We keep hearing the same thing from small fabrication shops: they can't find welders, and a fenced robot cell is too big and too fixed for batches of twenty. I want a collaborative welding arm that stands on the customer's own steel table. The welder leads the torch along the seam by hand, records points without letting go, and the arm repeats them. It has to hold on without drilling the table, take 350 N m of tipping, take up no more than a 550 mm circle of the table top, and be light enough for two people to move: 50 kg at most, torch included. Plan on 1,000 a year. I'd like the build cost under €7,000 without controller, wire feeder and welding source.

Ratings: 5 kg payload, 922 mm reach, 180°/s at every joint, and at least 150° each way at the base. Repeatability of ±0.1 mm is enough for a weld. If the power fails or somebody hits stop, nothing may drop. Our controller gives 48 V and about 300 W in normal work. Expect spatter, grinding dust and splashes, so IP54, from 0 to 45 °C.

Some things are fixed. The tool face is ISO 9409-1-50-4-M6, because people will want to fit other tools. The foot must also bolt to existing pedestals: four M8 and two 8 mm dowels on a 132 mm circle. The torch is the air-cooled 350 A one with a bent neck, a 36 mm body and 3.5 m of 18 mm hose. That hose mustn't bend tighter than 54 mm at rest or twist more than 390° each way. The feeder outlet sits about 1.3 m to the side and 1.4 m up.

The designer's answer:

## What the shoulder has to carry

The reach splits into 425 mm of upper arm, 395 mm of forearm and 102 mm of wrist: 922 mm. Level, the payload alone loads the shoulder with 5 × 9.81 × 0.922 = 45 N m. With the arm's own weight I estimate 128 N m at the shoulder (J2), 60 at the elbow (J3) and 15 at the first wrist joint (J4), still to be tested.

An error of 0.1 mm at 922 mm is 0.11 mrad, so backlash decides the reducer. The arc needs only five axes. The sixth turns the bent neck and the hose clear of the work.

## Choices that shape the arm

| Question | Chosen | Loses, and why |
|---|---|---|
| Reducer | Strain wave, 100:1 | Planetary: 3 arcmin of play is 0.8 mm at full reach |
| Joint sizes | Three large, three small | Six large: bought units weigh 1.7 kg more per joint, so three at 0.82 m or beyond add 41 N m, and 128 + 41 exceeds the 150 N m peak |
| | | Six sizes: six sets of dies and modules at 1,000 a year each |
| Hold on the table | Three switchable magnets | Bolts need holes; clamps need a free table edge |
| Torch hose | Outside, over the wrist | Inside: 18 mm doesn't pass the large joint's 15.2 mm bore |
| Housings | Gravity die castings | Milled: a block of 116 × 143 × 137 mm weighs 6.1 kg and mostly becomes chips |

Two joint sizes give 3,000 of each module a year. That repetition is the main answer to the €7,000 aim.

## Torque, joint by joint

The flexspline is held by the housing and the circular spline drives, so the ratio is 101. At 180°/s the motor turns 30 × 101 = 3,030 rpm, against 3,500 idle.

| | J1 to J3 | J4 to J6 |
|---|---|---|
| Reducer's rated torque / controller's peak limit | 87 / 150 N m | 10 / 28 N m |
| Motor at the joint, 70% efficient | 1.8 × 101 × 0.7 = 127 N m | 0.35 × 101 × 0.7 = 25 N m |
| Brake at the joint | 1.8 × 101 = 182 N m | 0.4 × 101 = 40 N m |
| Highest static need | 128 N m (J2) | 15 N m (J4) |

J3 stays within its rating. J2 and J4 pass theirs when the arm is level and fully loaded. J2 then has only 22 N m left for speeding up, and lifting there slightly overloads its motor. A larger reducer and motor would cure this at J2, but would make all three large joints heavier and dearer for a pose that welding rarely uses. So both joints stay open: reducer life and motor heat must be worked out for the welding duty before release. If they fall short, J2 needs that larger reducer and motor and J4 a larger reducer, or the buyer must agree to less payload at full stretch.

## One joint, built on the bench

From seam to cap, each joint stacks output flange, reducer, front plate, motor, brake, two encoder rings, drive board and cable bridge. The reducer's crossed roller bearing carries the link. Registers with 0.01 mm of play centre the motor in the reducer. A wave washer, 195 N in the large joint, holds the shaft on its front bearing.

The module runs before it meets a casting. The housing then slides over it and is screwed on from the cap end. Its skirt hides the collar screws, so the seams stay smooth.

Both encoders are read by chips under the board, without cables. The output ring sits on a tube fixed to the output flange, so it measures the link itself.

## Links

Each output flange sits in a 98 mm seat with twelve M5 radial screws, or 64 mm with eight M3 at the wrist. A key pin clocks it. The upper tube is 88 mm across with a 5 mm wall. At 150 N m its 25,600 mm³ section sees 6 MPa, so stiffness governs: it bends through about half a milliradian.

## Holding a table nobody may drill

The magnets stand 186 mm from the middle. The worst tipping line runs through two of them, 1.5 × 186 = 279 mm from the third. That one must pull 350 / 0.279 = 1,250 N, against 4,900 N nominal. The spare is for paint, thin plate and dirt. Shims take up the gap between magnet and welded wall.

A solid adapter plate joins the base to the foot's 132 mm pattern and shuts the foot from below.

## A bent torch and a stiff hose

A cranked bracket puts the torch 214 mm beside the flange axis, so the hose rises past the wrist and arches back. A phenolic sleeve and a ceramic key pin keep welding current out of the arm's bearings.

Nothing grips the hose between its ends. It slides and turns in a 22 mm guide on the forearm, so the arch draws length from the bight behind, and all 3.5 m share the twist: an estimated 380° each way.

## Wires through turning joints

One bus of 48 V, CAN and a separate safe 48 V core runs from board to board through the hollow shafts. Grommets at both sides of each joint keep twist off the plugs, and the slack wires between them take the turn. At 300 W the bus carries 6.3 A.

The stop button opens the safe rail, which alone feeds gate drivers and brake coils, so the spring brakes close. Two buttons at the tool flange guide and record.

## Making a thousand a year

| Pieces | Material | Process |
|---|---|---|
| Housings, elbow, foot | A356 | Gravity die cast, T6, machined, painted |
| Arm tubes, front plates, motor casings, encoder hubs, cap rings | 6061-T6 | Turned; all but the rings drilled |
| Output flanges, motor shafts | C45 | Turned; shaft seats ground |
| Cable tubes | Stainless 304 | Sawn tube, ground |
| Cable bridges | 5052-H32 | Laser cut |
| Base deck and walls | S235 | Laser cut, walls bent, welded |
| Riser, adapter | S235 | Turned |
| Head collar, tool flange, bracket disc, clamp halves | 6061-T6 | Turned, milled |
| Torch bracket | 6061-T6 | Cut from plate, milled |
| Caps; light ring; hose guides | ABS; PC; PA6 | Injection moulded |
| Seam seals; collar bands | NBR; EPDM | Compression moulded |
| Torch sleeve | Phenolic laminate | Turned, slit |
| Magnet shims; seam bands | Stainless 304; silicone | Laser cut; sawn from tube |
| Hose holder rod; circuit boards | 42CrMo4; FR4 | Turned; reflow soldered |

Housings and elbow need a core for the hollow, and every casting needs stock on its seats. Reducers, motors, brakes, encoder rings, bearings, magnets and torch are bought.

## Assembly and service

1. Build and run in the six modules, with the bus threaded through each.
2. Weld the base, drill the walls, and fit magnets and adapter.
3. Screw the first module into the foot, plug its bus from below and bolt the foot down.
4. Slide on the housing, fit its board and bridge, and work outward. From the elbow on, each module slides into a housing that is already in place.
5. Close the caps, then fit bracket, torch and hose.

For service, a cap ring unscrews to reach the board. With board and housing screws out, housing and module slide apart.

## Against the brief

Not yet in the model below: stops that keep the torch off the arm and base, a cap on force for people, and a set life for the hose. All three hold up its release. The joints' ranges there are the bare arm's; the buyer's controller must narrow them for the table and the torch, as set out here, and the buyer has yet to confirm that it can.

| Target | Verdict |
|---|---|
| 922 mm reach | Met, 425 + 395 + 102 mm |
| 5 kg | Within peak torque by estimate, to be tested; J2 and J4 exceed their rated torque when level, and lifting there slightly overloads J2's motor; open, as set out under torque. Torch and bracket use 2 kg |
| 180°/s | Geared for it at 3,030 rpm; torque at that speed to be tested. J2 must lift a full load more slowly when level, to stay near 300 W |
| Base ±150° | Met at the joint, ±175°; the hose's run at both ends to be tested |
| ±0.1 mm | To be tested |
| 50 kg | Met, about 40 kg |
| 550 mm circle | Met, 482 mm over the magnets |
| 350 N m tipping | Met at nominal pull; to be tested on painted and thin tables |
| Nothing drops | Brakes hold more than the peak torque at every joint; the sag until they close, and stops from full speed, to be tested |
| Hand guiding | Buttons at the flange; feel to be tested |
| Collaborative | Missed until the torch's stops and the cap on force, described below, are worked out and measured |
| 48 V, 300 W | 48 V met; power in normal work to be tested. A level lift at full load and 180°/s would take 128 × 3.14 / 0.7 = 574 W at J2 alone, so the controller must slow it |
| IP54, 0 to 45 °C | To be tested |
| Tool face and foot pattern | Met: four M6 and a 6 mm pin hole on 50 mm; four 9 mm holes for M8 and two 8 mm dowel seats on 132 mm |
| No drilling of the table | Met |
| Torch body and feeder outlet | Sleeve bored 36 mm; the hose reaches the outlet in the welding pose, elsewhere to be tested |
| Hose bend, 54 mm | To be tested: about 55 mm with J4 and J5 within 55° and J6 within 90° of the welding pose, so 55 − 54 = 1 mm to spare; beyond, it would be about 30 mm. With the torch fitted, the controller must therefore hold these three joints within those angles, in hand guiding too; some seams then need the work turned. A millimetre to spare is too little for an estimate: the bend at those angles must be measured on the hose itself before release |
| Hose twist, 390° | 380° estimated, so only 10° to spare; the joints' turns must be added up at their limits before release, and the hose tested |
| 1,000 a year, €7,000 | Not costed; shared joints, die castings and a laser-cut base serve it, but quotes for castings and bought units must settle it before release |

Hazards still open: 117° from upright, the 425 mm upper arm would bring the elbow, 58 mm in radius, down from 252 mm onto the table, and at about 119° the arm could meet a magnet's knob. The controller must therefore stop J2 at 100°, in hand guiding too. That leaves 252 − 74 − 58 = 120 mm under the elbow, but only about 55 mm over the knobs. The torch can reach the forearm, upper arm and base. Programs must keep clear. A hand can be caught there, and with the arm stretched the torch's tip is about 1.5 m from the shoulder, 1.1 m from the elbow and 0.7 m from the first wrist joint. All three turning the same way at 180°/s move it at 3.14 × 3.3, about 10 m/s. Beside people, and whenever the arm is led by hand, the controller must cap the tip at 0.25 m/s, the usual ceiling for setting up a robot within reach; a metre between seams then takes 4 s. It must also stop the torch short of those contacts, even when it is led by hand, and cap force beside people; these limits have still to be worked out and measured, and will cost more pace. Constant flexing near the hose's smallest radius will wear it early. It carries the welding current, so a flexing test must set its life in hours, after which the controller refuses to weld until it is replaced; that costs spare hoses.

design.py (build123d, millimetres) builds the pieces and their assembly, and ends with product, the parts list, where each made piece names the folder of its shop programs. Its other words: bodies: what moves as one, the first standing still; joins: how the copies of a body hold; joints: a tree, each at 0 in the pose drawn; holds_by: the pair that keeps a setting, or hand, or load; couples: gears, screws, belts and cables; order: each copy with the way it comes from, and how far; show: about six seconds of the product at work; stands: false if it is held, hung or bolted down; mounted: what a wall, door or bench holds; yearly: how many are made in a year; spec: the ratings, loads, sizes and flows of such a product; drives: what moves each axis; tools: tool points with their payload; unit: two parts of one bought reducer or screw; harnesses: wires and cables with their ends, holds and runs, cut to length. Part 1 of 3:

FILE: design.py
"""Six-axis collaborative welding arm, 5 kg and 922 mm, with a MIG torch, on a magnetic base."""

from dataclasses import dataclass
from math import cos, pi, radians, sin, sqrt, tan

from build123d import *


# ---- Links and pose
BASE_HEIGHT = 100
SHOULDER_HEIGHT, UPPER_ARM, FOREARM, WRIST_TO_FLANGE = 152, 425, 395, 100
LEAN, RISE, PITCH, ROLL, SWING = -1.5, 23.5, -8, -3, 169  # upper arm, forearm, J5 axis, J6 axis, bracket
RATIO = 101  # 200 and 202 teeth, flexspline held

# ---- Fits
PILOT = 0.04  # play of a register, off the spigot
CLOSE = 0.01  # play of the registers that centre the motor in its reducer, and of the cable tube in its bearing
KEY_PLAY = 0.02  # of a clocking pin in its slot or hole
BOND = 0.06  # play of a bonded seat
PRESS = 0.08  # interference of a plastic bush in its bore
LEAD = 0.5  # lead-in chamfer
SEAM = 0.5  # gap between links that turn on each other
THREAD_PITCH = {2: 0.4, 2.5: 0.45, 3: 0.5, 4: 0.7, 5: 0.8, 6: 1, 8: 1.25, 12: 1, 20: 1.5, 23: 1, 76: 1, 112: 1}
CAP_HEAD = {2: (3.8, 1.5), 2.5: (4.5, 2), 3: (5.5, 2.5), 4: (7, 3), 5: (8.5, 4), 6: (10, 5), 8: (13, 6)}  # head, key
CLEARANCE = {2: 2.4, 2.5: 2.9, 3: 3.4, 4: 4.5, 5: 5.5, 6: 6.6, 8: 9}
SUNK_HEAD = 2.24  # ISO 10642 head, in diameters


@dataclass
class CodeRing:
    """An absolute encoder's magnet ring, as radii. Its reader's pole width and the count of pole pairs set the master track; the nonius track lies inside it"""

    reader: str
    pairs: int
    pole: float
    track_pitch: float
    inner: float
    outer: float

    @property
    def reader_at(self):
        return self.pairs * self.pole / pi - self.track_pitch / 2


RING_29, RING_44, RING_65 = CodeRing("iC-MU", 32, 1.28, 3.6, 8, 14.5), CodeRing("iC-MU200", 32, 2, 4, 15, 22), CodeRing("iC-MU150", 64, 1.5, 3.6, 25, 32.5)


class Joint:
    """Sizes of a joint, as radii unless named _d. z runs from the seam to the cap, x along the branch."""

    ring_height, cap_wall, cap_gap = 2, 2, 0.25
    ring_spigot, ring_wall, ledge, mouth_wall = 6, 2.5, (2.5, 1), 2  # the cap ring's threaded spigot, the ledge under its cap, and the housing round its thread
    cap_cord, cap_groove = 1.5, (2, 1.2)  # the cap ring's O-ring; width and depth of its gland
    groove_z, groove_width, groove_depth = 0.8, 3, 2  # of the seam seal
    stretch, lip = 0.4, 0.7  # how far the groove widens that seal, and how far the skirt then bends its lip
    magnet, reader_gap, hub_gap, hub_web, casing_lip, tail_width = 1, 1.4, 0.8, 1.5, 1.4, 4
    board_thickness, dowel_d, dowel_length, set_screw = 1.6, 3, 12, (2.5, 3)
    flange, gear_spigot, collar_recess, tube_wall, tube_flat, bridge = 2, 2, 0.25, 0.9, 0.2, 1.5
    cord, cord_groove = 1, (1.5, 0.75)  # the reducer's O-rings; width and depth of their grooves
    torque_constant = 0.16  # N m for each ampere in the windings; 3500 rpm idle on 48 V

    def __init__(j):
        j.inside = j.radius - j.wall
        j.top = j.length - j.ring_height
        j.cap_thread = j.radius - j.mouth_wall  # M112 x 1 and M76 x 1
        j.cap_land, j.cap_thread_depth = j.cap_thread + 0.2, j.ring_spigot + 0.5
        j.cap_groove_root = j.cap_land - j.cap_groove[1]
        j.collar = j.skirt - SEAM
        j.gear_step = j.gear_z + j.spline_height
        j.plate_z = j.gear_z + j.gear_length
        j.casing_z = j.plate_z + j.flange
        j.bulkhead_z = j.casing_z + j.casing_flange
        j.screw_z = j.bulkhead_z + j.bulkhead
        j.front_z = j.casing_z + j.spigot - j.bearing_width
        j.seal_z = j.front_z - 0.2 - j.seal_width
        j.stack_z = j.casing_z + j.spigot + 0.5 + j.winding
        j.rear_z = j.stack_z + j.stack + j.winding + 0.5
        j.brake_z = j.rear_z + j.bearing_width + 2
        j.washer_z = j.brake_z - j.casing_lip - j.washer
        j.rear_bearing_z = j.washer_z - j.bearing_width
        j.brake_top = j.brake_z + j.brake_height
        j.board_z = j.brake_z + j.standoff
        j.board_top = j.board_z + j.board_thickness
        j.bridge_z = j.board_top + j.spacer
        j.magnet_z = j.board_z - j.reader_gap - j.magnet
        j.hub, j.hub_z, j.hub_screw_z = j.shaft + 2.5, j.brake_top - 0.8, j.brake_top + 1.4
        j.hub_top = j.magnet_z - 1 - j.hub_gap
        j.shaft_end = j.hub_top - j.tail_width
        j.nose = j.shaft - 1.5
        j.nose_seat, j.nose_z = j.nose + 3, j.gear_z - j.seal_width
        j.mouth_z = j.seat_z - j.seal_width
        j.tube_z = j.mouth_z + 1
        j.tube_end = j.magnet_z + 5
        j.bore, j.boss = j.tube - j.tube_wall, j.tube + 2.5
        j.lead_z = j.rear_z - j.winding / 2 - 0.5


class Large(Joint):
    """J1 to J3."""

    name = "Large"
    radius, length, axis_z, branch, blend, cap = 58, 139, 74, 66, (7, 3), 49
    wall, skirt, seat, skirt_play, seat_z, collar_height = 4, 55.5, 49, 0.08, 5, 19
    collar_screw, collar_screw_z, collar_angles, key = (5, 16), 10.5, [22.5 * k for k in range(16) if k % 4], (5, 12)
    gear_size, gear, spline, gear_z, spline_height, gear_length = 25, 55, 42.5, 14, 12, 34
    flexspline, race, gear_pilot, gear_seal, output_seal, wave_width = 31, 42, 42, 45, 33.5, 10
    output_circle, output_count, output_screw = 38.5, 16, (4, 16)
    fixed_circle, fixed_count, fixed_screw, module_screw = 50, 12, (4, 25), (4, 25)
    casing_flange, bulkhead, spigot, casing = 7.5, 6, 2, 45
    stator, air_gap, stack, winding, lead_d = 42.5, 28.5, 16, 4.5, 6
    bearing, shaft, bearing_seat, bearing_width, inner_ring = 6805, 12.5, 18.5, 7, 14.4
    washer, washer_free, preload = 1.1, 2.5, 195  # fitted and free height, and newtons
    seal_seat, seal_width, rotor_seat, tube, tail_bearing, tail_seat = 16, 4, 14, 8.5, 6703, 11.5
    brake, brake_height, brake_circle, brake_screw = 37, 13, 33, (3, 20)
    standoff, standoff_circle, board_screw, board, board_flat, spacer = 24, 41.5, (3, 6), 49, 44, 10
    output_ring, motor_ring = RING_44, RING_65
    sockets = {"shaft": (0, 37.5, 180), "branch": (37.5, 0, 90), "motor": (-37.7, 0, 90), "brake": (0, -38, 0), "wrist": (15, -35, 0)}  # x, y and turn on the board
    rated, peak, motor_torque, brake_torque = 87, 150, 1.8, 1.8


class Small(Joint):
    """J4 to J6."""

    name = "Small"
    radius, length, axis_z, branch, blend, cap = 40, 103, 56, 46, (5, 3), 32.5
    wall, skirt, seat, skirt_play, seat_z, collar_height = 4, 37, 32, 0.05, 3, 14
    collar_screw, collar_screw_z, collar_angles, key = (3, 8), 8, [22.5 * k for k in range(16) if k % 2], (4, 8)
    gear_size, gear, spline, gear_z, spline_height, gear_length = 14, 35, 25, 9, 7, 23.5
    flexspline, race, gear_pilot, gear_seal, output_seal, wave_width = 17.5, 25.5, 24, 27, 18.75, 6
    output_circle, output_count, output_screw = 22, 8, (3, 12)
    fixed_circle, fixed_count, fixed_screw, module_screw = 32, 8, (3, 20), (3, 20)
    casing_flange, bulkhead, spigot, casing = 5.5, 5, 1.5, 28
    stator, air_gap, stack, winding, lead_d = 25, 15, 12, 3, 4.5
    bearing, shaft, bearing_seat, bearing_width, inner_ring = 6803, 8.5, 13, 5, 9.95
    washer, washer_free, preload = 0.6, 1.5, 70
    seal_seat, seal_width, rotor_seat, tube, tail_bearing, tail_seat = 11.5, 3, 9.75, 5, 6700, 7.5
    brake, brake_height, brake_circle, brake_screw = 22, 11, 19, (2.5, 16)
    standoff, standoff_circle, board_screw, board, board_flat, spacer = 22, 25.5, (2.5, 5), 32.5, 29, 5
    output_ring, motor_ring = RING_29, RING_44
    sockets = {"shaft": (0, 26.5, 180), "branch": (25.25, 0, 90), "motor": (-24.6, 0, 90), "brake": (0, -25.25, 0)}
    rated, peak, motor_torque, brake_torque = 10, 28, 0.35, 0.4


LARGE, SMALL = Large(), Small()
MOTOR_LEAD_ANGLE, BRAKE_LEAD_ANGLE, DOWEL_ANGLE, BRIDGE_ANGLE = 180, 270, 125, 45

# ---- Tubes and elbow
UPPER_TUBE, UPPER_BORE = 44, 39
COLLAR_BAND, COLLAR_LENGTH = 16, 29
FOREARM_BORE, ELBOW_REACH, ELBOW_SPIGOT, ELBOW_SEAT, ELBOW_BORE = 35, 68, 22, 35.5, 29
SEAM_BAND, SEAM_BAND_WIDTH, SEAM_BAND_GRIP, ELBOW_SCREW_Z, ELBOW_KEY_Z = 1, 14, 0.25, 7.5, 11
ELBOW_FULLNESS, ELBOW_WALL, ELBOW_SCREW = 0.75, 4.5, (4, 10)

# ---- Foot: 149 across, four M8 and two 8 mm dowels on a 132 circle
FOOT, FOOT_CIRCLE, FOOT_RIM, FOOT_CONE, FOOT_POCKET, FOOT_POCKET_CIRCLE, FOOT_PAD = 74.5, 66, 12, 64, 16, 66.5, 15.5
FOOT_POCKET_FLARE = 30  # each side of a bolt pocket
FOOT_DOWEL, FOOT_DOWEL_DEPTH = 8, 9
FOOT_HEIGHT = SHOULDER_HEIGHT - LARGE.axis_z
FOOT_ANGLE = 65  # the way the socket points
FOOT_BORE, SOCKET_Z, SOCKET_FACE, SOCKET_SPOT = (55, 52), 30, 63, 30

# ---- Magnetic base
BASE_ANGLE, BASE_APOTHEM, BASE_ARM = -10, 86, 236
WALL, WALL_BEND, WALL_Z, WALL_HEIGHT, WALL_EDGE = 5, 6, 5, 70, 0.5
DECK, DECK_TOP, DECK_REACH, DECK_HOLE = 8, 70, 120, 45
RISER, RISER_BORE = 85, 68
ADAPTER, ADAPTER_HEIGHT, ADAPTER_CIRCLE = 90, 10, 80
MAGNET_AT, MAGNET_LENGTH, MAGNET_WIDTH, MAGNET_HEIGHT, KNOB_ANGLE = 186, 110, 60, 75, 60
MAGNET_SCREW_PITCH, MAGNET_SCREW_Z = 32, 40
SHIM, SHIM_SIZE, SHIM_HOLE = 0.5, 50, 8  # picked from 0.2 to 0.8 thick, to fill the gap as welded and coated

# ---- Tool head; its face is ISO 9409-1-50-4-M6
TOOL_Z = SMALL.axis_z - WRIST_TO_FLANGE
ISO_REGISTER, ISO_HEIGHT, ISO_RECESS, ISO_CIRCLE, ISO_PIN = 31.5, 6, 15.75, 25, 6
HEAD, HEAD_BORE, HEAD_TOP, HEAD_FLOOR, HEAD_CIRCLE = 38, 27, -11, -34, 31
LIGHT_HEIGHT, LIGHT_BORE, LIGHT_ANGLE, LAMPS, PIPE_D = 8, 35, 33, 8, 3
LIGHT_Z = HEAD_TOP - LIGHT_HEIGHT / 2
BUTTON_Z, BUTTON_FACE, BUTTON_SPOT, BUTTON_ANGLES, TOOL_SOCKET_ANGLE = -27.5, 36.5, 15, (45, 135), -45
HEAD_PILOT, HEAD_CORD, HEAD_DOWEL_OUT = 2.3, 1, 5
TOOL_BOARD, TOOL_BOARD_SLOT, TOOL_BOARD_CIRCLE, TOOL_BOARD_ANGLE, TOOL_BOARD_Z, TOOL_SPACER = 24.5, (13.5, 6.5), 19, 10, -12.5, 5
TOOL_SOCKETS = [(-10, 10, 45), (0, -11.5, 0), (6.5, 6.5, -45)]  # bus, buttons, tool: x, y and turn on the board
TOOL_NETS = ["+24V_TOOL", "GND", "DI0", "DI1", "DO0", "DO1", "AI", "AO"]

# ---- Bracket and torch; z from the tool face
DISC, DISC_HEIGHT, DISC_LIP, TONGUE, TONGUE_END, TONGUE_PITCH = 38, 10, 3, 11, 22, (24, 24)
BRACKET_WIDTH, BRACKET_DEPTH, BRACKET_TOP, BRACKET_BEND, BRACKET_SLOPE, BRACKET_DROP = 48, 26, -1, 70, 55, 109
TORCH_AT, CLAMP, CLAMP_BORE, CLAMP_HEIGHT, CLAMP_GAP = 214, 30, 20, 36, 1
CLAMP_Z = BRACKET_TOP - BRACKET_DROP - BRACKET_DEPTH / 2
PINCH_Y, PINCH_Z, PINCH_SEAT, SADDLE_PITCH, SLEEVE_SLIT = 24.5, 9, 11, 17, 2
DISC_DOWEL_OUT, TORCH_PIN, TORCH_PIN_GRIP = 5, (3, 12), 3
TORCH_BODY, TORCH_BELOW, TORCH_ABOVE, SUPPORT_TOP = 18, 52, 24, 186  # z from the clamp's middle
NECK, NUT_LENGTH, NECK_KNEE, NECK_ANGLE, NECK_RADIUS, NECK_END, NOZZLE_LENGTH = 8.5, 20, 170, 37, 60, 62, 100

# ---- Hose holder
HOLDER_AT, HOLDER_TILT, LINER_WIDTH, LINER, BAND_WIDTH, BAND = 225, 8, 30, 2.5, 12, 1
HOSE_D, HOSE_HEIGHT, ROD_D = 18, 115, 8
GUIDE, GUIDE_WIDTH, GUIDE_STRAP, GUIDE_TURN = 15, 20, 1.5, 20
GUIDE_LENGTH, GUIDE_RIB, GUIDE_RIB_WIDTH, GUIDE_RIB_ROOT = 36, 16.5, 3, 0.8
GUIDE_RIB_Z = -(GUIDE_WIDTH + GUIDE_RIB_WIDTH) / 2 - GUIDE_RIB_ROOT
GUIDE_BORE, GUIDE_MOUTH = 11, 13.5  # the hose slides and turns in it
HOSE_LENGTH, FEEDER = 3500, [1280, -330, 1365]  # to the outlet of the wire feeder, which stands on its welding source


@dataclass
class Holes:
    """A pattern of like holes. Each place lies in the mouth, with +z out of the work."""

    places: list
    d: float
    depth: float
    thread: float = 0  # tapped so deep; d is then the thread's size
    sink: float = 0  # diameter of a 90 degree countersink
    reamed: bool = False
    flat: bool = False  # flat-bottomed
    blind: bool = False  # of a reamed hole

    @property
    def core(self):
        return self.d - THREAD_PITCH[self.d] if self.thread else self.d


FLIP = Rot(180, 0, 0)
UP, DOWN = (Align.CENTER, Align.CENTER, Align.MIN), (Align.CENTER, Align.CENTER, Align.MAX)


def around(count, start=0):
    return [start + 360 * k / count for k in range(count)]


def on_top(r, z, angles):
    return [Rot(0, 0, a) * Pos(r, 0, z) for a in angles]


def beneath(r, z, angles):
    return [p * FLIP for p in on_top(r, z, angles)]


def radial(r, z, angles):
    return [p * Rot(0, 90, 0) for p in on_top(r, z, angles)]


def sunk(places, depth):
    return [p * Pos(0, 0, -depth) for p in places]


def within(frames, places):
    return [f * p for f in frames for p in places]


def drill(*patterns):
    over = 0.25
    for h in patterns:
        with Locations(*sunk(h.places, -over)):
            if h.thread < h.depth:
                Cylinder(h.core / 2, h.depth + over, align=DOWN, mode=Mode.SUBTRACT)
            if h.thread:
                Cylinder(h.d / 2, h.thread + over, align=DOWN, mode=Mode.SUBTRACT)
            if h.sink:
                Cone(h.d / 4, h.sink / 2 + over, h.sink / 2 + over - h.d / 4, align=DOWN, mode=Mode.SUBTRACT)


def cut_key_slot(place, d, wall, reach):
    """Through a collar's wall and out to its end, for the pin of size d that stands at a radial place."""
    with Locations(place * Pos(d / 2 + LEAD, 0, 1)):
        Box(reach + d, d + KEY_PLAY, wall + 2, align=(Align.MAX, Align.CENTER, Align.MAX), mode=Mode.SUBTRACT)


def chamfered(corners):
    """The outline through corners (r, z) or (r, z, chamfer)."""
    points = []
    for before, corner, after in zip([corners[-1], *corners], corners, [*corners[1:], corners[0]]):
        here = Vector(corner[:2])
        ends = [here + (Vector(p[:2]) - here).normalized() * corner[2] for p in (before, after)] if corner[2:] else [here]
        points += [(p.X, p.Y) for p in ends]
    return points


def section(corners):
    with BuildSketch(Plane.XZ) as sketch:
        with BuildLine():
            Polyline(*chamfered(corners), close=True)
        make_face()
    return sketch.sketch


def band(inner, outer, z0, z1):
    return [(inner, z0), (outer, z0), (outer, z1), (inner, z1)]


def turned(corners, *patterns):
    with BuildPart() as piece:
        revolve(section(corners), Axis.Z)
        drill(*patterns)
    return piece.part


# ======== Housings


def branch_frame(j):
    """The seam at the end of the branch, where the next joint or a tube begins."""
    return Pos(j.branch, 0, j.axis_z) * Rot(0, 90, 0)


def tee(r, z0, z1, axis_z, reach, blends):
    """Barrel and branch of one radius. The blends, below and above, widen toward the flanks."""
    flank, w = 0.3 * r, sqrt(0.5)
    low, high = (r + b for b in blends)
    weights = [[a * b for b in (1, w, 1)] for a in (1, w, 1)]

    def wedge(*points):
        return Solid.extrude(Face(Wire.make_polygon([(x, -2 * r, axis_z + z) for x, z in points])), (0, 4 * r, 0))

    barrel = Solid.make_cylinder(r, z1 - z0, Plane((0, 0, z0), x_dir=(-1, 0, 0)))
    arm = Solid.make_cylinder(r, reach, Plane((0, 0, axis_z), x_dir=(0, 0, 1), z_dir=(1, 0, 0)))
    faces = [*barrel.faces().filter_by(GeomType.PLANE), arm.faces().sort_by(Axis.X)[-1]]
    faces += barrel.cut(wedge((0, -flank), (2 * r, flank - 2 * low), (2 * r, 2 * high - flank), (0, flank))).faces().filter_by(GeomType.CYLINDER)
    faces += arm.cut(wedge((-r, -2 * r), (2 * low - flank, -2 * r), (flank, 0), (2 * high - flank, 2 * r), (-r, 2 * r))).faces().filter_by(GeomType.CYLINDER)
    for y in (r, -r):
        rims = [Edge.make_line((0, y, axis_z - flank), (0, y, axis_z + flank))]
        for way, crotch in ((-1, low), (1, high)):
            rows = [[(a, v, axis_z + way * b), (a, v, axis_z + way * a), (b, v, axis_z + way * a)] for a, b, v in ((r, crotch, 0), (r, crotch, y), (0, flank, y))]
            faces.append(Face.make_bezier_surface(rows, weights))
            rims.append(Edge.make_bezier(*rows[-1], weights=weights[0]))
        faces.append(Face(Wire(rims)))
    return Solid(Shell(faces)).fix()


def housing_room(j, stock=1):
    """The cored hollow, with the bulkhead that carries the joint"""
    with BuildPart() as room:
        add(tee(j.inside, -10, j.length + 10, j.axis_z, j.branch - j.wall, j.blend))
        with Locations(branch_frame(j) * Pos(0, 0, -j.wall)):
            Cylinder(j.seat - 3, j.collar_height + 14, align=UP)
        with BuildSketch(Plane.XY.offset(j.bulkhead_z - stock)):
            Rectangle(2 * (j.branch - 1.5), 2 * j.branch)  # ends short of the next output flange's hub
            Circle(j.casing - stock, mode=Mode.SUBTRACT)
            with PolarLocations(j.casing + 1, 1, MOTOR_LEAD_ANGLE):  # the motor's leads pass here as the housing slides on
                Circle(j.lead_d, mode=Mode.SUBTRACT)
        extrude(amount=j.bulkhead + 2 * stock, mode=Mode.SUBTRACT)
    return room.part


def collar_profile(j):
    """The spigot that takes an output flange or a tube"""
    return [(j.seat - 3, -1), (j.collar, -1), (j.collar, j.collar_height, LEAD), (j.seat, j.collar_height, LEAD), (j.seat, j.seat_z), (j.seat - 3, j.seat_z)]


def seal_groove(j, z=0):
    """Takes the seam seal, at the collar's root"""
    return band(j.collar - j.groove_depth, j.skirt, z + j.groove_z, z + j.groove_z + j.groove_width)


def key_place(j, r):
    """A pin in each output flange and tube end slides into its collar's slot, so that the link fits one way and the screw holes meet"""
    return radial(r, j.collar_screw_z, [0])[0]


def finish_collar(j, frame=Location()):
    add(frame * turned(seal_groove(j)), mode=Mode.SUBTRACT)
    cut_key_slot(frame * key_place(j, j.collar), j.key[0], j.collar - j.seat, j.collar_height)


def key_hole(j, frame=Location()):
    d, length = j.key
    return Holes([frame * key_place(j, j.seat)], d, length - (j.collar - j.seat) + 1, reamed=True, blind=True)


def collar_holes(j, frame=Location()):
    d = j.collar_screw[0]
    places = within([frame], radial(j.collar, j.collar_screw_z, j.collar_angles))
    return Holes(places, CLEARANCE[d], j.collar - j.seat + 1, sink=SUNK_HEAD * d + 2 * j.collar_recess)


def collar_threads(j, frame=Location()):
    d, length = j.collar_screw
    thread = length - (j.collar - j.seat) + 2.5 * THREAD_PITCH[d]
    return Holes(within([frame], radial(j.seat, j.collar_screw_z, j.collar_angles)), d, thread + 2 * THREAD_PITCH[d], thread)


def fixed_angles(j):
    return around(j.fixed_count, 180 / j.fixed_count)


def mouth_profile(j):
    """What the lathe takes out for the cap ring: lead-in and land for its O-ring, the thread, and the thread's run-out"""
    pitch = THREAD_PITCH[2 * j.cap_thread]
    core, land_z, thread_z = j.cap_thread - pitch / 2, j.top - j.cap_groove[0], j.top - j.cap_thread_depth
    floor = thread_z - 1.5 * pitch
    return [(0, j.top), (j.cap_land + 0.35, j.top), (j.cap_land, j.top - 0.6), (j.cap_land, land_z), (j.cap_thread, land_z - 0.2), (j.cap_thread, thread_z),
            (core, thread_z), (core, floor), (0, floor)]


def skirt_profile(j):
    """What the lathe takes out of the housing; the seam seal's lip runs, greased, in its mouth"""
    return [(0, SEAM), (j.skirt + 0.3, SEAM), (j.skirt, SEAM + 0.4), (j.skirt, j.bulkhead_z), (j.casing + 0.5, j.bulkhead_z, LEAD),
            (j.casing + 0.5, j.screw_z), (j.inside + 0.3, j.screw_z), (j.inside + 0.3, j.screw_z + 3), (0, j.screw_z + 3)]


def zero_mark(j, z, angle):
    return Holes(radial(j.radius, z, [angle]), 1.5, 0.6, flat=True)


def forearm_angles():
    """Between the collar's countersinks; the key takes the eighth place"""
    return around(8)[1:]


def housing_holes(j):
    wall = j.collar - j.seat
    forearm = Holes(within([branch_frame(j)], radial(j.collar, j.collar_screw_z, forearm_angles())), j.collar_screw[0], wall + 0.2, wall + 0.2)  # the wrist's housings are alike
    return {
        "fixed": Holes(beneath(j.fixed_circle, j.bulkhead_z, fixed_angles(j)), CLEARANCE[j.fixed_screw[0]], j.bulkhead + 1),
        "dowel": Holes(beneath(j.fixed_circle, j.bulkhead_z, [DOWEL_ANGLE]), j.dowel_d + 0.2, j.bulkhead + 1),
        "collar": collar_holes(j, branch_frame(j)),
        "zero mark": zero_mark(j, 2.5, 90),
        **({"forearm": forearm} if j is SMALL else {}),
    }


def make_housing(j):
    with BuildPart() as housing:
        add(tee(j.radius, SEAM, j.top, j.axis_z, j.branch, j.blend))
        add(branch_frame(j) * turned(collar_profile(j)))
        add(housing_room(j), mode=Mode.SUBTRACT)
        revolve(section(skirt_profile(j)), Axis.Z, mode=Mode.SUBTRACT)
        revolve(section(mouth_profile(j)), Axis.Z, mode=Mode.SUBTRACT)
        finish_collar(j, branch_frame(j))
        drill(*housing_holes(j).values())
    return housing.part


def cap_ring_profile(j):
    """A smooth bezel, z from the housing's rim. A rubber-faced cup wrench screws it down onto that rim; thread and O-ring are greased, and the O-ring's drag keeps it tight."""
    bore, seat_z = j.cap_thread - j.ring_wall, j.ring_height - j.cap_wall
    ledge, under = j.cap - j.ledge[0], seat_z - j.ledge[1]
    return [(bore, -j.ring_spigot, LEAD), (j.cap_thread, -j.ring_spigot, LEAD), (j.cap_thread, 0), (j.radius, 0), (j.radius, j.ring_height, 0.8),
            (j.cap, j.ring_height, 0.3), (j.cap, seat_z), (ledge, seat_z), (ledge, under, 0.3), (bore, under)]


def cap_ring_groove(j):
    """The thread's relief, which takes the O-ring"""
    return band(j.cap_groove_root, j.radius, -j.cap_groove[0], 0)


def make_cap_ring(j):
    with BuildPart() as ring:
        revolve(section(cap_ring_profile(j)), Axis.Z)
        revolve(section(cap_ring_groove(j)), Axis.Z, mode=Mode.SUBTRACT)
    return ring.part


def cap_profile(j):
    """It lies flush in its ring, bedded on the ledge in an elastic MS polymer glue, which also seals it."""
    r, under = j.cap - j.cap_gap, j.ring_height - j.cap_wall
    return [(0, under), (r, under), (r - 0.05, j.ring_height), (0, j.ring_height)]


def make_cap(j):
    return turned(cap_profile(j))


def seam_seal_profile(j):
    """As moulded. It is stretched into the collar's groove, whose flanks squeeze its heel by an eighth. Its lip points toward the seam"""
    r, tip = j.collar - j.groove_depth - j.stretch, j.skirt + j.lip - j.stretch
    z, top, over = j.groove_z, j.groove_z + j.groove_width, 0.2
    return [(r, z - over), (r + 1, z - over), (r + 1, top - 1.1), (r + 1.5, top - 1.1), (tip - 0.6, top - 2), (tip, top - 1.4), (r + 1.7, top - 0.1), (r + 1, top + over), (r, top + over)]


def make_seam_seal(j):
    return turned(seam_seal_profile(j))


# ======== Joint module: made pieces


def output_flange_profile(j):
    r, hub, socket = j.seat - PILOT / 2, j.nose_seat + 3, j.tube + PILOT / 2
    return [(j.bore, j.mouth_z), (hub, j.mouth_z, LEAD), (hub, j.seat_z), (r, j.seat_z, LEAD), (r, j.collar_height, LEAD), (j.spline, j.collar_height, LEAD), (j.spline, j.gear_z),
            (j.nose_seat, j.gear_z, LEAD), (j.nose_seat, j.nose_z), (socket, j.nose_z, LEAD), (socket, j.tube_z), (j.bore, j.tube_z)]


def output_angles(j):
    return around(j.output_count, 22.5 + 180 / j.output_count)


def output_flange_holes(j):
    return [Holes(beneath(j.output_circle, j.seat_z, output_angles(j)), CLEARANCE[j.output_screw[0]], j.gear_z - j.seat_z), collar_threads(j), key_hole(j)]


def make_output_flange(j):
    width, depth = j.cord_groove
    with BuildPart() as flange:
        revolve(section(output_flange_profile(j)), Axis.Z)
        revolve(section(band(j.output_seal - width / 2, j.output_seal + width / 2, j.gear_z - depth, j.gear_z)), Axis.Z, mode=Mode.SUBTRACT)
        drill(*output_flange_holes(j))
    return flange.part


def make_cable_tube(j):
    with BuildPart() as tube:
        revolve(section(band(j.bore, j.tube - CLOSE / 2, j.tube_z, j.tube_end)), Axis.Z)
        with Locations((0, j.tube - j.tube_flat + 1, j.magnet_z)):  # flat for the encoder hub's set screw
            Box(2 * j.tube, 2, j.tube_end - j.magnet_z, align=UP, mode=Mode.SUBTRACT)
    return tube.part


def front_plate_profile(j):
    rim, hub, nose, back = j.skirt - 0.25, j.bearing_seat + 2.5, j.seal_z - 1, j.casing_z + j.spigot
    gear, casing, face = j.gear_pilot - CLOSE / 2, j.stator - CLOSE / 2, j.plate_z - j.gear_spigot
    return [(j.shaft + 1, nose), (hub, nose, LEAD), (hub, face), (gear, face, 0.3), (gear, j.plate_z), (rim, j.plate_z, 0.3), (rim, j.casing_z, 0.3),
            (casing, j.casing_z), (casing, back, 0.3), (j.bearing_seat, back, 0.3), (j.bearing_seat, j.front_z), (j.seal_seat, j.front_z, 0.2), (j.seal_seat, j.seal_z), (j.shaft + 1, j.seal_z)]


def front_plate_holes(j):
    return [Holes(on_top(j.fixed_circle, j.casing_z, fixed_angles(j) + around(4)), CLEARANCE[j.fixed_screw[0]], j.flange),
            Holes(on_top(j.fixed_circle, j.casing_z, [DOWEL_ANGLE]), j.dowel_d + 0.2, j.flange)]


def make_front_plate(j):
    return turned(front_plate_profile(j), *front_plate_holes(j))


def motor_casing_profile(j):
    rim, shoulder, floor = j.skirt - j.skirt_play / 2, j.stack_z + j.stack, j.washer_z + j.washer
    return [(j.stator, j.casing_z, 0.3), (rim, j.casing_z, 0.3), (rim, j.bulkhead_z, LEAD), (j.casing, j.bulkhead_z), (j.casing, j.brake_z, 0.3), (j.seal_seat - 0.5, j.brake_z),
            (j.seal_seat - 0.5, floor), (j.bearing_seat, floor), (j.bearing_seat, j.rear_z, 0.3), (j.stator - 1, j.rear_z), (j.stator - 1, shoulder), (j.stator, shoulder)]


def motor_casing_holes(j):
    wall = j.brake_z - j.rear_z
    return {
        "fixed": Holes(beneath(j.fixed_circle, j.casing_z, fixed_angles(j)), CLEARANCE[j.fixed_screw[0]], j.casing_flange),
        "module": Holes(beneath(j.fixed_circle, j.casing_z, around(4)), j.module_screw[0], j.casing_flange, j.casing_flange),
        "dowel": Holes(beneath(j.fixed_circle, j.casing_z, [DOWEL_ANGLE]), j.dowel_d, j.casing_flange, reamed=True),
        "brake": Holes(on_top(j.brake_circle, j.brake_z, around(3, 60)), j.brake_screw[0], wall, wall),
        "standoff": Holes(on_top(j.standoff_circle, j.brake_z, around(4, BRIDGE_ANGLE)), j.board_screw[0], 6, 5),
        "lead": Holes(radial(j.casing, j.lead_z, [MOTOR_LEAD_ANGLE]), j.lead_d, j.casing - j.stator + 1.5, flat=True),
    }


def make_motor_casing(j):
    return turned(motor_casing_profile(j), *motor_casing_holes(j).values())


def motor_shaft_profile(j, stock=0):
    """stock: what the lathe leaves on the seal lands and on the seats of bearings (k5) and wave generator (n5), which are ground together."""
    start, end, wave_z, wave_top = j.nose_z + 1, j.shaft_end, j.gear_z + 1, j.gear_z + 1 + j.wave_width
    nose, cam, seat, stub = (r + stock for r in (j.nose, j.shaft - 0.5 + 0.01, j.shaft + 0.003, j.shaft - 0.5 - CLOSE / 2))
    rotor, front, tail, relief = j.rotor_seat - BOND / 2, j.front_z + j.bearing_width, j.brake_z - 1, j.tail_seat - 0.8
    return [(j.tube + 0.5, start), (nose, start, LEAD + stock), (nose, wave_z), (cam, wave_z, LEAD + stock), (cam, wave_top), (seat, wave_top, 0.15 + stock), (seat, front),
            (rotor, front), (rotor, front + 1.5), (rotor + 1.5, front + 1.5), (rotor + 1.5, j.stack_z), (rotor, j.stack_z), (rotor, j.rear_bearing_z, 0.3), (seat, j.rear_bearing_z),
            (seat, tail, 0.2 + stock), (stub, tail), (stub, end, 0.2 + stock), (relief, end), (relief, end - 0.5), (j.tube + 0.5, end - 0.5)]


def shaft_flats(j):
    """Height of the flats over the axis, and where they run: for the wave generator, and for brake disc and encoder hub."""
    return j.shaft - 1.25, [(j.gear_z + 1, j.gear_z + 1 + j.wave_width), (j.brake_z + 3, j.shaft_end)]


def make_motor_shaft(j):
    height, spans = shaft_flats(j)
    with BuildPart() as shaft:
        revolve(section(motor_shaft_profile(j)), Axis.Z)
        for z0, z1 in spans:
            with Locations((height + 2, 0, z0)):
                Box(4, 2 * j.shaft, z1 - z0, align=UP, mode=Mode.SUBTRACT)
    return shaft.part


def motor_hub_profile(j):
    """Carries the motor's encoder ring, and the bearing that steadies the cable tube's tail."""
    bore, ring, web, top = j.shaft - 0.5, j.motor_ring, j.hub_top - j.hub_web, j.magnet_z + 0.6
    pilot, rim, seat = ring.outer + BOND / 2, ring.outer + 0.8, j.tail_seat + CLOSE
    return [(bore, j.hub_z, 0.3), (j.hub, j.hub_z), (j.hub, web), (rim, web), (rim, top), (pilot, top), (pilot, j.magnet_z), (ring.inner + 0.5, j.magnet_z),
            (ring.inner + 0.5, j.hub_top), (seat, j.hub_top, 0.3), (seat, j.shaft_end), (bore, j.shaft_end)]


def motor_hub_holes(j):
    wall = j.hub + 1 - j.shaft
    return [Holes(radial(j.hub, j.hub_screw_z, [0]), j.set_screw[0], wall, wall)]


def make_motor_hub(j):
    return turned(motor_hub_profile(j), *motor_hub_holes(j))


def output_hub_profile(j):
    """It slides on the cable tube: before the board goes on, a gauge laid on the standoffs sets its ring's height."""
    ring, step = j.output_ring, j.magnet_z + 0.6
    pilot = ring.inner - BOND / 2
    return [(j.tube + CLOSE / 2, j.magnet_z - 1, 0.3), (ring.outer, j.magnet_z - 1), (ring.outer, j.magnet_z), (pilot, j.magnet_z), (pilot, step), (j.boss, step),
            (j.boss, j.tube_end, LEAD), (j.tube + CLOSE / 2, j.tube_end)]


def tube_screw_places(j, r):
    return radial(r, j.magnet_z + 2.5, [90])


def output_hub_holes(j):
    return [Holes(tube_screw_places(j, j.boss), j.set_screw[0], 3, 3)]


def make_output_hub(j):
    return turned(output_hub_profile(j), *output_hub_holes(j))


def drive_board_outline(j):
    with BuildSketch() as outline:
        Circle(j.board)
        with Locations((0, j.board - j.board_flat)):
            Rectangle(2 * j.board_flat, 2 * j.board, mode=Mode.INTERSECT)  # flats let the leads past
        Circle(j.boss + 1, mode=Mode.SUBTRACT)
        with PolarLocations(j.standoff_circle, 4, BRIDGE_ANGLE):
            Circle(j.board_screw[0] / 2 + 0.1, mode=Mode.SUBTRACT)
    return outline.sketch


def make_drive_board(j):
    with BuildPart() as board:
        extrude(drive_board_outline(j), j.board_thickness)
    return board.part


def bridge_outline(j):
    """Holds the bus on the axis over the board, so that no twist reaches the plug. The wires go in from the side."""
    with BuildSketch() as outline:
        SlotCenterToCenter(2 * j.standoff_circle, 2 * j.board_screw[0] + 2)
        Circle(j.bore + 4)
        Circle(j.bore, mode=Mode.SUBTRACT)
        Rectangle(4, j.board, align=(Align.CENTER, Align.MAX), mode=Mode.SUBTRACT)
        with PolarLocations(j.standoff_circle, 2):
            Circle(CLEARANCE[j.board_screw[0]] / 2, mode=Mode.SUBTRACT)
    return outline.sketch


def make_cable_bridge(j):
    with BuildPart() as bridge:
        extrude(bridge_outline(j), j.bridge)
    return bridge.part


def posts(j, z, turn=0):
    """Two opposite corners of the board: the bridge's, or with turn the other two."""
    return on_top(j.standoff_circle, z, around(2, BRIDGE_ANGLE + turn))


# ======== Joint module: bought pieces

HAT = 3  # the flexspline's flange


def module_screw_z(j):
    return j.bulkhead_z - 0.6 - j.module_screw[1]


def spline_threads(j):
    return Holes(beneath(j.output_circle, j.gear_z, output_angles(j)), j.output_screw[0], j.spline_height, j.spline_height)


def race_threads(j):
    return Holes(on_top(j.fixed_circle, j.plate_z - HAT, fixed_angles(j)), j.fixed_screw[0], 10, 10)


def make_circular_spline(j):
    r = j.spline - PILOT / 2
    return turned([(j.flexspline + 0.3, j.gear_z), (r, j.gear_z, LEAD), (r, j.gear_step), (j.flexspline + 0.3, j.gear_step)], spline_threads(j))


def make_inner_race(j):
    z0, z1, r = j.gear_step, j.plate_z - HAT - 0.5, j.race
    mid = (z0 + z1) / 2
    return turned([(j.flexspline + 1, z0), (r, z0), (r, mid - 2), (r + 2, mid), (r, mid + 2), (r, z1), (j.flexspline + 1, z1)])


def make_outer_race(j):
    z0, z1, r, d = j.gear_step + 0.5, j.plate_z - HAT, j.race + 0.04, j.module_screw[0]
    mid = (z0 + z1) / 2 - 0.5
    mouths = beneath(j.fixed_circle, z0, around(4))
    return turned([(r, z0), (j.gear, z0, 0.3), (j.gear, z1), (r, z1), (r, mid + 2), (r + 2, mid), (r, mid - 2)],
                  race_threads(j), Holes(mouths, CLEARANCE[d], z1 - z0), Holes(mouths, CAP_HEAD[d][0] + 0.2, module_screw_z(j) - z0))


def make_flexspline(j):
    r, z, seal, (width, depth), floor = j.flexspline, j.plate_z, j.gear_seal, j.cord_groove, j.plate_z - HAT + 0.5
    groove = band(seal + width / 2, seal - width / 2, z - depth, z)
    return turned([(r - 0.6, j.gear_z + 1), (r, j.gear_z + 1), (r, z - HAT), (j.gear, z - HAT), (j.gear, z), groove[3], *groove[:3], (j.gear_pilot, z, 0.2), (j.gear_pilot, floor), (r - 0.6, floor)],
                  Holes(on_top(j.fixed_circle, z, fixed_angles(j) + around(4)), CLEARANCE[j.module_screw[0]], HAT))


def keyed_disc(j, corners):
    """A wheel whose bore has the flat of the motor shaft."""
    with BuildPart() as disc:
        revolve(section(corners), Axis.Z)
        with BuildSketch():
            Circle(j.shaft - 0.5)
            with Locations((shaft_flats(j)[0] + PILOT + 2, 0)):
                Rectangle(4, 2 * j.shaft, mode=Mode.SUBTRACT)
        extrude(amount=j.length, mode=Mode.SUBTRACT)
    return disc.part


def make_wave_generator(j):
    return keyed_disc(j, band(0, j.flexspline - 0.7, j.gear_z + 1, j.gear_z + 1 + j.wave_width))


def make_stator(j):
    teeth, bore, yoke = 18, j.air_gap + 0.3, j.stator - 3
    width = 0.17 * bore
    with BuildPart() as stator:
        with BuildSketch(Plane.XY.offset(j.stack_z)):
            Circle(j.stator - BOND / 2)
            Circle(yoke, mode=Mode.SUBTRACT)
            with PolarLocations(bore, teeth):
                Rectangle(yoke - bore + 1, width, align=(Align.MIN, Align.CENTER))
                Rectangle(1, 1.7 * width, align=(Align.MIN, Align.CENTER))
        extrude(amount=j.stack)
        with BuildSketch(*[Plane(p) for p in radial(bore + 1.5, j.stack_z + j.stack / 2, around(teeth))]):  # coils
            RectangleRounded(j.stack + 2 * j.winding, 2.1 * width, 0.7 * width)
        extrude(amount=yoke - bore - 2)
    return stator.part


def make_rotor(j):
    poles, yoke = 16, j.air_gap - 2.3
    with BuildPart() as rotor:
        with BuildSketch(Plane.XY.offset(j.stack_z)):
            Circle(j.air_gap - 0.3)
            with PolarLocations(yoke, poles):
                Rectangle(3, 1, align=(Align.MIN, Align.CENTER), mode=Mode.SUBTRACT)
            Circle(j.rotor_seat, mode=Mode.SUBTRACT)
        extrude(amount=j.stack)
        chamfer(rotor.edges().filter_by(GeomType.CIRCLE).group_by(SortBy.RADIUS)[0], LEAD)
    return rotor.part


def raceway(r, width, depth=1.2):
    return [(r, 0), (r, width / 2 - depth), (r + depth, width / 2), (r, width / 2 + depth), (r, width)]


def make_bearing_inner(j):
    return turned([(j.shaft, 0, 0.3), *raceway(j.inner_ring, j.bearing_width), (j.shaft, j.bearing_width, 0.3)])


def make_bearing_outer(j):
    return turned([(j.bearing_seat, 0, 0.3), *raceway(j.inner_ring + 0.03, j.bearing_width), (j.bearing_seat, j.bearing_width, 0.3)])


def make_wave_washer(j):
    """Holds the motor shaft on its front bearing against the wave generator's thrust."""
    return turned(band(j.seal_seat - 0.5, j.bearing_seat - 0.4, 0, j.washer))


def make_shaft_seal(shaft, seat, w):
    rim = seat + 0.1  # the rubber rim is 0.2 over its bore
    return turned([(shaft - 0.1, 0.8), (shaft + 0.8, 0.3), (shaft + 1.2, w - 1), (seat - 1, w - 1), (seat - 1, 0), (rim, 0, 0.3), (rim, w), (shaft + 0.5, w)])


def make_tail_bearing_inner(j):
    return turned([(j.tube, 0, 0.2), *raceway(j.tube + 0.9, j.tail_width, 0.6), (j.tube, j.tail_width, 0.2)])


def make_tail_bearing_outer(j):
    return turned([(j.tail_seat, 0, 0.2), *raceway(j.tube + 0.93, j.tail_width, 0.6), (j.tail_seat, j.tail_width, 0.2)])


def make_brake(j):
    """Magnet with coil and springs, armature, three spacers and the pressure plate."""
    top = j.brake_top
    spacers = on_top(j.brake_circle, top, around(3, 60))
    with BuildPart() as brake:
        revolve(section(band(j.shaft + 3, j.brake, j.brake_z, top - 4.7)), Axis.Z)
        revolve(section(band(j.shaft + 3, j.brake, top - 4.5, top - 3.05)), Axis.Z)
        revolve(section(band(j.shaft + 3, j.brake, top - 1.45, top)), Axis.Z)
        with Locations(*spacers):
            Cylinder(j.brake_screw[0], 5, align=DOWN)
        drill(Holes(spacers, CLEARANCE[j.brake_screw[0]], j.brake_height))
    return brake.part


def make_brake_disc(j):
    top, r, hub = j.brake_top, j.brake_circle - j.brake_screw[0] - 0.5, j.shaft + 2
    return keyed_disc(j, [(0, top - 7), (hub, top - 7), (hub, top - 3), (r, top - 3), (r, top - 1.5), (0, top - 1.5)])


def make_code_ring(j, ring):
    return turned(band(ring.inner, ring.outer, j.magnet_z, j.magnet_z + j.magnet))


def make_grommet(j):
    """Split: it is closed round the wires, then pushed home."""
    bore, r = 1.7, j.bore
    return turned([(bore, -1.5, 0.8), (r + 2, -1.5, LEAD), (r + 2, 0), (r + 0.1, 0), (r + 0.1, 3, LEAD), (bore, 3, 0.8)])


def make_lead_bush(j):
    r, wall = j.lead_d / 2, j.casing - j.stator - 0.1
    return turned([(r - 0.5, -wall, 0.2), (r + PRESS / 2, -wall, 0.2), (r + PRESS / 2, 0.2), (r - 0.5, 0.2, 0.3)])


def standoff_thread(d, length):
    return Holes([Pos(0, 0, length)], d, min(6, length - 1), min(6, length - 1))


def make_standoff(d, length, stud=4):
    with BuildPart() as standoff:
        with BuildSketch():
            RegularPolygon(d - 0.5, 6, major_radius=False, rotation=30)
        extrude(amount=length)
        Cylinder(d / 2, stud, align=DOWN)
        drill(standoff_thread(d, length))
    return standoff.part


def make_o_ring(r, cord):
    with BuildPart() as ring:
        Torus(r, cord / 2)
    return ring.part


def make_screw(standard, d, length):
    head, key = CAP_HEAD[d]
    cone = SUNK_HEAD * d / 2
    top, key, crown = {"ISO4762": (d, key, [(d / 2, 0), (head / 2, 0), (head / 2, d, 0.1 * d)]),
                       "ISO10642": (0, 0.65 * d, [(d / 2, d / 2 - cone), (cone, 0)]),
                       "ISO4026": (0, 0.5 * d, [(d / 2, 0)])}[standard]
    with BuildPart() as screw:
        revolve(section([(0, -length), (d / 2, -length, 0.12 * d), *crown, (0, top)]), Axis.Z)
        with BuildSketch(Plane.XY.offset(top)):
            RegularPolygon(key / 2, 6, major_radius=False)
        extrude(amount=-0.45 * d, mode=Mode.SUBTRACT)
    return screw.part


def make_dowel(d, length):
    return turned([(0, 0), (d / 2, 0, 0.3), (d / 2, length, 0.3), (0, length)])


# ======== Tubes and elbow

UPPER_SPAN = UPPER_ARM - 2 * LARGE.branch
FOREARM_SPAN = FOREARM - ELBOW_REACH - SMALL.branch
ELBOW_END = Pos(ELBOW_REACH, 0, -LARGE.branch) * Rot(0, 90, 0)
ELBOW_KEY = ELBOW_END * radial(ELBOW_SEAT, ELBOW_KEY_Z, [0])[0]


def upper_tube_profile():
    j, r = LARGE, LARGE.seat - PILOT / 2
    end = [(UPPER_BORE, j.seat_z), (r, j.seat_z, LEAD), (r, j.collar_height), (UPPER_TUBE, j.collar_height + 7)]
    return end + [(p[0], UPPER_SPAN - p[1], *p[2:]) for p in reversed(end)]


def upper_tube_holes():
    return [holes(LARGE, f) for f in (Location(), Pos(0, 0, UPPER_SPAN) * FLIP) for holes in (collar_threads, key_hole)]


def make_upper_tube():
    return turned(upper_tube_profile(), *upper_tube_holes())


def tube_collar_profile():
    j, wide, narrow = LARGE, LARGE.collar - 1.1, UPPER_TUBE - 0.9  # moulded 2% under size, so that it grips
    return [(wide, 0), (j.radius, 0), (j.radius, COLLAR_BAND), (j.collar, j.collar_height + 2.5), (UPPER_TUBE + 1.5, COLLAR_LENGTH), (narrow, COLLAR_LENGTH),
            (narrow, COLLAR_LENGTH - 2.2), (wide, j.collar_height + 0.2)]


def make_tube_collar():
    return turned(tube_collar_profile())


def forearm_profile():
    r, seat, end, depth = SMALL.radius, SMALL.collar + PILOT / 2, FOREARM_SPAN, SMALL.collar_height + 1
    root, neck, w = ELBOW_SEAT + PILOT / 2, r - SEAM_BAND, SEAM_BAND_WIDTH
    return [(root, 0, LEAD), (neck, 0, 0.3), (neck, w), (r, w), (r, end - w), (neck, end - w), (neck, end, 0.3), (seat, end, LEAD), (seat, end - depth),
            (FOREARM_BORE, end - depth - 1.5), (FOREARM_BORE, ELBOW_SPIGOT + 2), (root, ELBOW_SPIGOT + 1)]


def forearm_holes():
    """Screws at the elbow, screws at the wrist, and a key pin at each; all under the seam bands"""
    neck, wrist = SMALL.radius - SEAM_BAND, Pos(0, 0, FOREARM_SPAN) * Rot(0, 180, 0)
    rows = ((ELBOW_SCREW[0], radial(neck, ELBOW_SCREW_Z, around(8, 22.5))), (SMALL.collar_screw[0], within([wrist], radial(neck, SMALL.collar_screw_z, forearm_angles()))))
    return [*(Holes(places, CLEARANCE[d], 4.5, sink=SUNK_HEAD * d) for d, places in rows),
            Holes([*radial(neck, ELBOW_KEY_Z, [0]), wrist * key_place(SMALL, neck)], SMALL.key[0], 4.5, reamed=True)]


def make_forearm_tube():
    return turned(forearm_profile(), *forearm_holes())


def make_seam_band():
    r = SMALL.radius - SEAM_BAND_GRIP  # cut from tube that is under size, so that it grips
    return turned(band(r - SEAM_BAND, r, 0, SEAM_BAND_WIDTH))


def elbow_body(wall=0):
    """The bend from J3 to the forearm: ellipses between an inner and an outer curve."""
    big, small, z0, z1, x1 = LARGE.radius - wall, SMALL.radius - wall, -wall, -LARGE.branch, ELBOW_REACH - wall

    def rail(a, b, fullness):
        corner = Vector(a.X, 0, b.Z)
        return [a, a + (corner - a) * fullness, b + (corner - b) * fullness, b]

    rows = list(zip(rail(Vector(big, 0, z0), Vector(x1, 0, z1 + small), 0.55), rail(Vector(-big, 0, z0), Vector(x1, 0, z1 - small), ELBOW_FULLNESS), (big, big, small, small)))
    weights, faces, mouths = [1, sqrt(0.5), 1], [], ([], [])
    for start in around(4, 45):
        quarter = [(cos(radians(start + 45 * k)) / w, sin(radians(start + 45 * k)) / w) for k, w in enumerate(weights)]
        net = [[(inner + outer) / 2 + (inner - outer) / 2 * u + Vector(0, width * v, 0) for u, v in quarter] for inner, outer, width in rows]
        faces.append(Face.make_bezier_surface(net, [weights] * 4))
        for mouth, row in zip(mouths, (net[0], net[-1])):
            mouth.append(Edge.make_bezier(*row, weights=weights))
    return Solid(Shell(faces + [Face(Wire(mouth)) for mouth in mouths])).fix()


def elbow_room():
    with BuildPart() as room:
        add(elbow_body(ELBOW_WALL))
        with Locations((0, 0, -ELBOW_WALL - 1)):
            Cylinder(LARGE.seat - 3, LARGE.collar_height + 16, align=UP)
        with Locations(ELBOW_END * Pos(0, 0, -ELBOW_WALL - 1)):
            Cylinder(ELBOW_BORE, ELBOW_SPIGOT + 16, align=UP)
    return room.part


def elbow_holes():
    return [collar_holes(LARGE), Holes(within([ELBOW_END], radial(ELBOW_SEAT, ELBOW_SCREW_Z, around(8, 22.5))), ELBOW_SCREW[0], 8, 8)]


def make_elbow():
    with BuildPart() as elbow:
        add(elbow_body())
        revolve(section(collar_profile(LARGE)), Axis.Z)
        add(ELBOW_END * turned([(0, -1), (ELBOW_SEAT, -1), (ELBOW_SEAT, ELBOW_SPIGOT, LEAD), (0, ELBOW_SPIGOT)]))
        add(elbow_room(), mode=Mode.SUBTRACT)
        finish_collar(LARGE)
        cut_key_slot(ELBOW_KEY, SMALL.key[0], ELBOW_SEAT - ELBOW_BORE, ELBOW_SPIGOT)
        drill(*elbow_holes())
    return elbow.part


# ======== Foot and magnetic base


def foot_profile():
    j, h = LARGE, FOOT_HEIGHT
    return [(FOOT_BORE[0], 0), (FOOT, 0, LEAD), (FOOT, FOOT_RIM), (j.radius, FOOT_CONE), (j.radius, h, 0.3), (j.collar, h),
            *[(p[0], p[1] + h, *p[2:]) for p in collar_profile(j)[2:]], (j.seat - 3, h - 2), (FOOT_BORE[1], h - 8)]


def foot_holes():
    socket = radial(SOCKET_FACE, SOCKET_Z, [0])
    return {
        "bolt": Holes(beneath(FOOT_CIRCLE, 0, around(4, 45)), CLEARANCE[8], FOOT_PAD),
        "dowel": Holes(beneath(FOOT_CIRCLE, 0, [90]), FOOT_DOWEL, FOOT_DOWEL_DEPTH, reamed=True),
        "spot": Holes(sunk(socket, SOCKET_FACE - FOOT), SOCKET_SPOT, FOOT - SOCKET_FACE, flat=True),
        "socket": Holes(socket, 20, 12, 12),
        "collar": collar_holes(LARGE, Pos(0, 0, FOOT_HEIGHT)),
    }


def foot_slot():
    """The second dowel only clocks the foot"""
    with BuildSketch() as slot:
        with Locations((0, -FOOT_CIRCLE)):
            SlotOverall(FOOT_DOWEL + 2, FOOT_DOWEL + PILOT, rotation=90)
    return slot.sketch


def foot_pocket():
    """A bolt's pocket, which opens toward the rim."""
    flare, out = radians(FOOT_POCKET_FLARE), FOOT + FOOT_POCKET
    apex = FOOT_POCKET_CIRCLE - FOOT_POCKET / 2 / sin(flare)
    with BuildSketch() as pocket:
        Polygon((apex, 0), *[(out, side * (out - apex) * tan(flare)) for side in (-1, 1)], align=None)
        fillet(pocket.vertices().sort_by(Axis.X)[0], FOOT_POCKET / 2)
    return pocket.sketch


def make_foot():
    with BuildPart() as foot:
        revolve(section(foot_profile()), Axis.Z)
        with BuildSketch(Plane.XY.offset(FOOT_PAD)):
            with PolarLocations(0, 4, 45):
                add(foot_pocket())
        extrude(amount=FOOT_HEIGHT, mode=Mode.SUBTRACT)
        extrude(foot_slot(), FOOT_DOWEL_DEPTH, mode=Mode.SUBTRACT)
        finish_collar(LARGE, Pos(0, 0, FOOT_HEIGHT))
        drill(*foot_holes().values())
    return foot.part


def adapter_profile():
    """Solid, so that it shuts the foot against dust and spatter"""
    return [(0, 0), (ADAPTER, 0, LEAD), (ADAPTER, ADAPTER_HEIGHT, 1), (0, ADAPTER_HEIGHT)]

def adapter_holes():
    h = ADAPTER_HEIGHT
    return [Holes(on_top(ADAPTER_CIRCLE, h, around(6, BASE_ANGLE - FOOT_ANGLE)), CLEARANCE[6], h, sink=SUNK_HEAD * 6 + 0.4),
            Holes(on_top(FOOT_CIRCLE, h, around(4, 45)), 8, h, h), Holes(on_top(FOOT_CIRCLE, h, around(2, 90)), FOOT_DOWEL, h, reamed=True)]


def make_adapter():
    return turned(adapter_profile(), *adapter_holes())


RISER_HEIGHT = BASE_HEIGHT - ADAPTER_HEIGHT - DECK_TOP


def riser_profile():
    return [(RISER_BORE, 0), (RISER, 0, 3), (RISER, RISER_HEIGHT, LEAD), (RISER_BORE, RISER_HEIGHT)]


def riser_holes():
    return [Holes(on_top(ADAPTER_CIRCLE, RISER_HEIGHT, around(6)), 6, 15, 12.5)]


def make_riser():
    return turned(riser_profile(), *riser_holes())


def deck_outline():
    with BuildSketch() as outline:
        RegularPolygon(BASE_APOTHEM, 3, major_radius=False)
        RegularPolygon(DECK_REACH, 3, major_radius=False, rotation=60, mode=Mode.INTERSECT)
        fillet(outline.vertices(), 4)
        Circle(DECK_HOLE, mode=Mode.SUBTRACT)
    return outline.sketch


def make_deck():
    with BuildPart() as deck:
        extrude(deck_outline(), DECK)
    return deck.part


def wall_point(along, side, out=0):
    """A point of a wall's wing: along a magnet's arm from the middle, and out from the magnet's shim. The wall faces +x."""
    return Rot(0, 0, 60 * side) * Pos(along, -side * (MAGNET_WIDTH / 2 + SHIM + out), 0)


WALL_CORNER = 2 * BASE_APOTHEM - (MAGNET_WIDTH / 2 + SHIM) * tan(radians(60))


def wall_holes():
    places = [wall_point(MAGNET_AT + k * MAGNET_SCREW_PITCH / 2, side, WALL) * Pos(0, 0, MAGNET_SCREW_Z - WALL_Z) * Rot(90 * side, 0, 0) for side in (1, -1) for k in (1, -1)]
    return Holes(places, CLEARANCE[6], WALL, sink=SUNK_HEAD * 6)


def wall_outline():
    with BuildSketch() as outline:
        with BuildLine():
            FilletPolyline(*[wall_point(along, side).position for along, side in ((BASE_ARM, -1), (WALL_CORNER, -1), (WALL_CORNER, 1), (BASE_ARM, 1))], radius=WALL_BEND + WALL)
            offset(amount=WALL, side=Side.RIGHT)
        make_face()
        chamfer(outline.vertices().sort_by_distance((0, 0, 0))[-4:], WALL_EDGE)
    return outline.sketch


def make_base_wall():
    with BuildPart() as wall:
        extrude(wall_outline(), WALL_HEIGHT, dir=(0, 0, 1))
        chamfer(wall.faces().filter_by(Plane.XY).edges(), WALL_EDGE)
        drill(wall_holes())
    return wall.part


def shim_outline():
    with BuildSketch() as outline:
        RectangleRounded(SHIM_SIZE, SHIM_SIZE, 3)
        with GridLocations(MAGNET_SCREW_PITCH, 0, 2, 1):
            Circle(SHIM_HOLE / 2, mode=Mode.SUBTRACT)
    return outline.sketch


def shim_places():
    return [Pos(0, -side * MAGNET_WIDTH / 2, MAGNET_SCREW_Z) * Rot(90 * side, 0, 0) for side in (1, -1)]


def make_magnet_shim():
    with BuildPart() as shim:
        extrude(shim_outline(), SHIM)
    return shim.part


def magnet_threads():
    return Holes([Pos(k * MAGNET_SCREW_PITCH / 2, -side * MAGNET_WIDTH / 2, MAGNET_SCREW_Z) * Rot(90 * side, 0, 0) for side in (1, -1) for k in (1, -1)], 6, 14, 14)


def make_magnet():
    h = MAGNET_HEIGHT
    with BuildPart() as magnet:
        with BuildSketch():
            SlotOverall(MAGNET_LENGTH, MAGNET_WIDTH)
        extrude(amount=h)
        fillet(magnet.edges().group_by(Axis.Z)[-1], 2)
        revolve(section([(0, h - 16), (11, h - 16), (11, h - 10), (8, h - 10), (8, h), (0, h)]), Axis.Z, mode=Mode.SUBTRACT)
        with BuildSketch(Plane(Pos(0, 0, h - 16) * Rot(0, 0, KNOB_ANGLE))):  # the knob's lug turns between on and off
            Circle(15)
            split(bisect_by=Plane.XZ.offset(2), keep=Keep.BOTTOM)
        extrude(amount=6, mode=Mode.SUBTRACT)
        drill(magnet_threads(), Holes(on_top(42, h, around(2, 20)), 6, 2))
    return magnet.part


def make_magnet_knob():
    with BuildPart() as knob:
        revolve(section([(0, -16), (10.9, -16), (10.9, -10), (7.95, -10), (7.95, 32), (0, 32)]), Axis.Z)
        with BuildSketch(Plane.XZ):
            with Locations((0, 36)):
                SlotOverall(52, 11)
        extrude(amount=5, both=True)
        with Locations(Pos(0, 0, 39) * Rot(90, 0, 0)):  # round head with an eye
            Cylinder(13, 18)
            Cylinder(6, 18, mode=Mode.SUBTRACT)
        chamfer(knob.edges().group_by(Axis.Y)[0] + knob.edges().group_by(Axis.Y)[-1], 0.8)
        with Locations((12, 0, -13)):
            Box(5, 4, 5)
    return knob.part


def make_base_socket():
    with BuildPart() as socket:
        revolve(section([(0, -11), (10, -11), (10, 0), (13.5, 0), (13.5, 4), (11.5, 4), (11.5, 22), (0, 22)]), Axis.Z)
    return socket.part


PLUG_KNEE, PLUG_TAIL = 46, 42  # angled plug behind the foot


def make_base_plug():
    with BuildPart() as plug:
        revolve(section([(11.5, 13), (14, 13, 1), (14, 31, 1), (12, 31), (12, PLUG_KNEE + 12, 4), (0, PLUG_KNEE + 12), (0, 22), (11.5, 22)]), Axis.Z)
        with Locations(Pos(0, 0, PLUG_KNEE) * Rot(-90, 0, 0)):
            Cylinder(10.5, PLUG_TAIL, align=UP)
    return plug.part


# ======== Tool head


def tool_collar_profile():
    j, pilot = SMALL, HEAD_BORE - PILOT / 2
    ledge, bore, nose = TOOL_BOARD_Z + TOOL_SPACER, TOOL_BOARD_CIRCLE - 3.5, HEAD_TOP - HEAD_PILOT
    return [(bore, ledge), (TOOL_BOARD + 0.5, ledge), (TOOL_BOARD + 0.5, nose), (pilot, nose, 0.3), (pilot, HEAD_TOP), (j.radius, HEAD_TOP, 1), (j.radius, 0, 0.3),
            (j.collar, 0), *collar_profile(j)[2:], (j.seat - 3, ledge + 5), (bore, ledge + 5)]


def tool_collar_holes():
    return [Holes(beneath(HEAD_CIRCLE, HEAD_TOP, around(8, 22.5)), 3, 8, 6.5), Holes(beneath(TOOL_BOARD_CIRCLE, TOOL_BOARD_Z + TOOL_SPACER, around(4, TOOL_BOARD_ANGLE)), 2.5, 5, 5),
            Holes(beneath(HEAD_CIRCLE, HEAD_TOP, [0]), SMALL.dowel_d, SMALL.dowel_length - HEAD_DOWEL_OUT, reamed=True), collar_holes(SMALL), zero_mark(SMALL, -2, 90 - SWING)]


def make_tool_collar():
    with BuildPart() as collar:
        revolve(section(tool_collar_profile()), Axis.Z)
        finish_collar(SMALL)
        drill(*tool_collar_holes())
    return collar.part
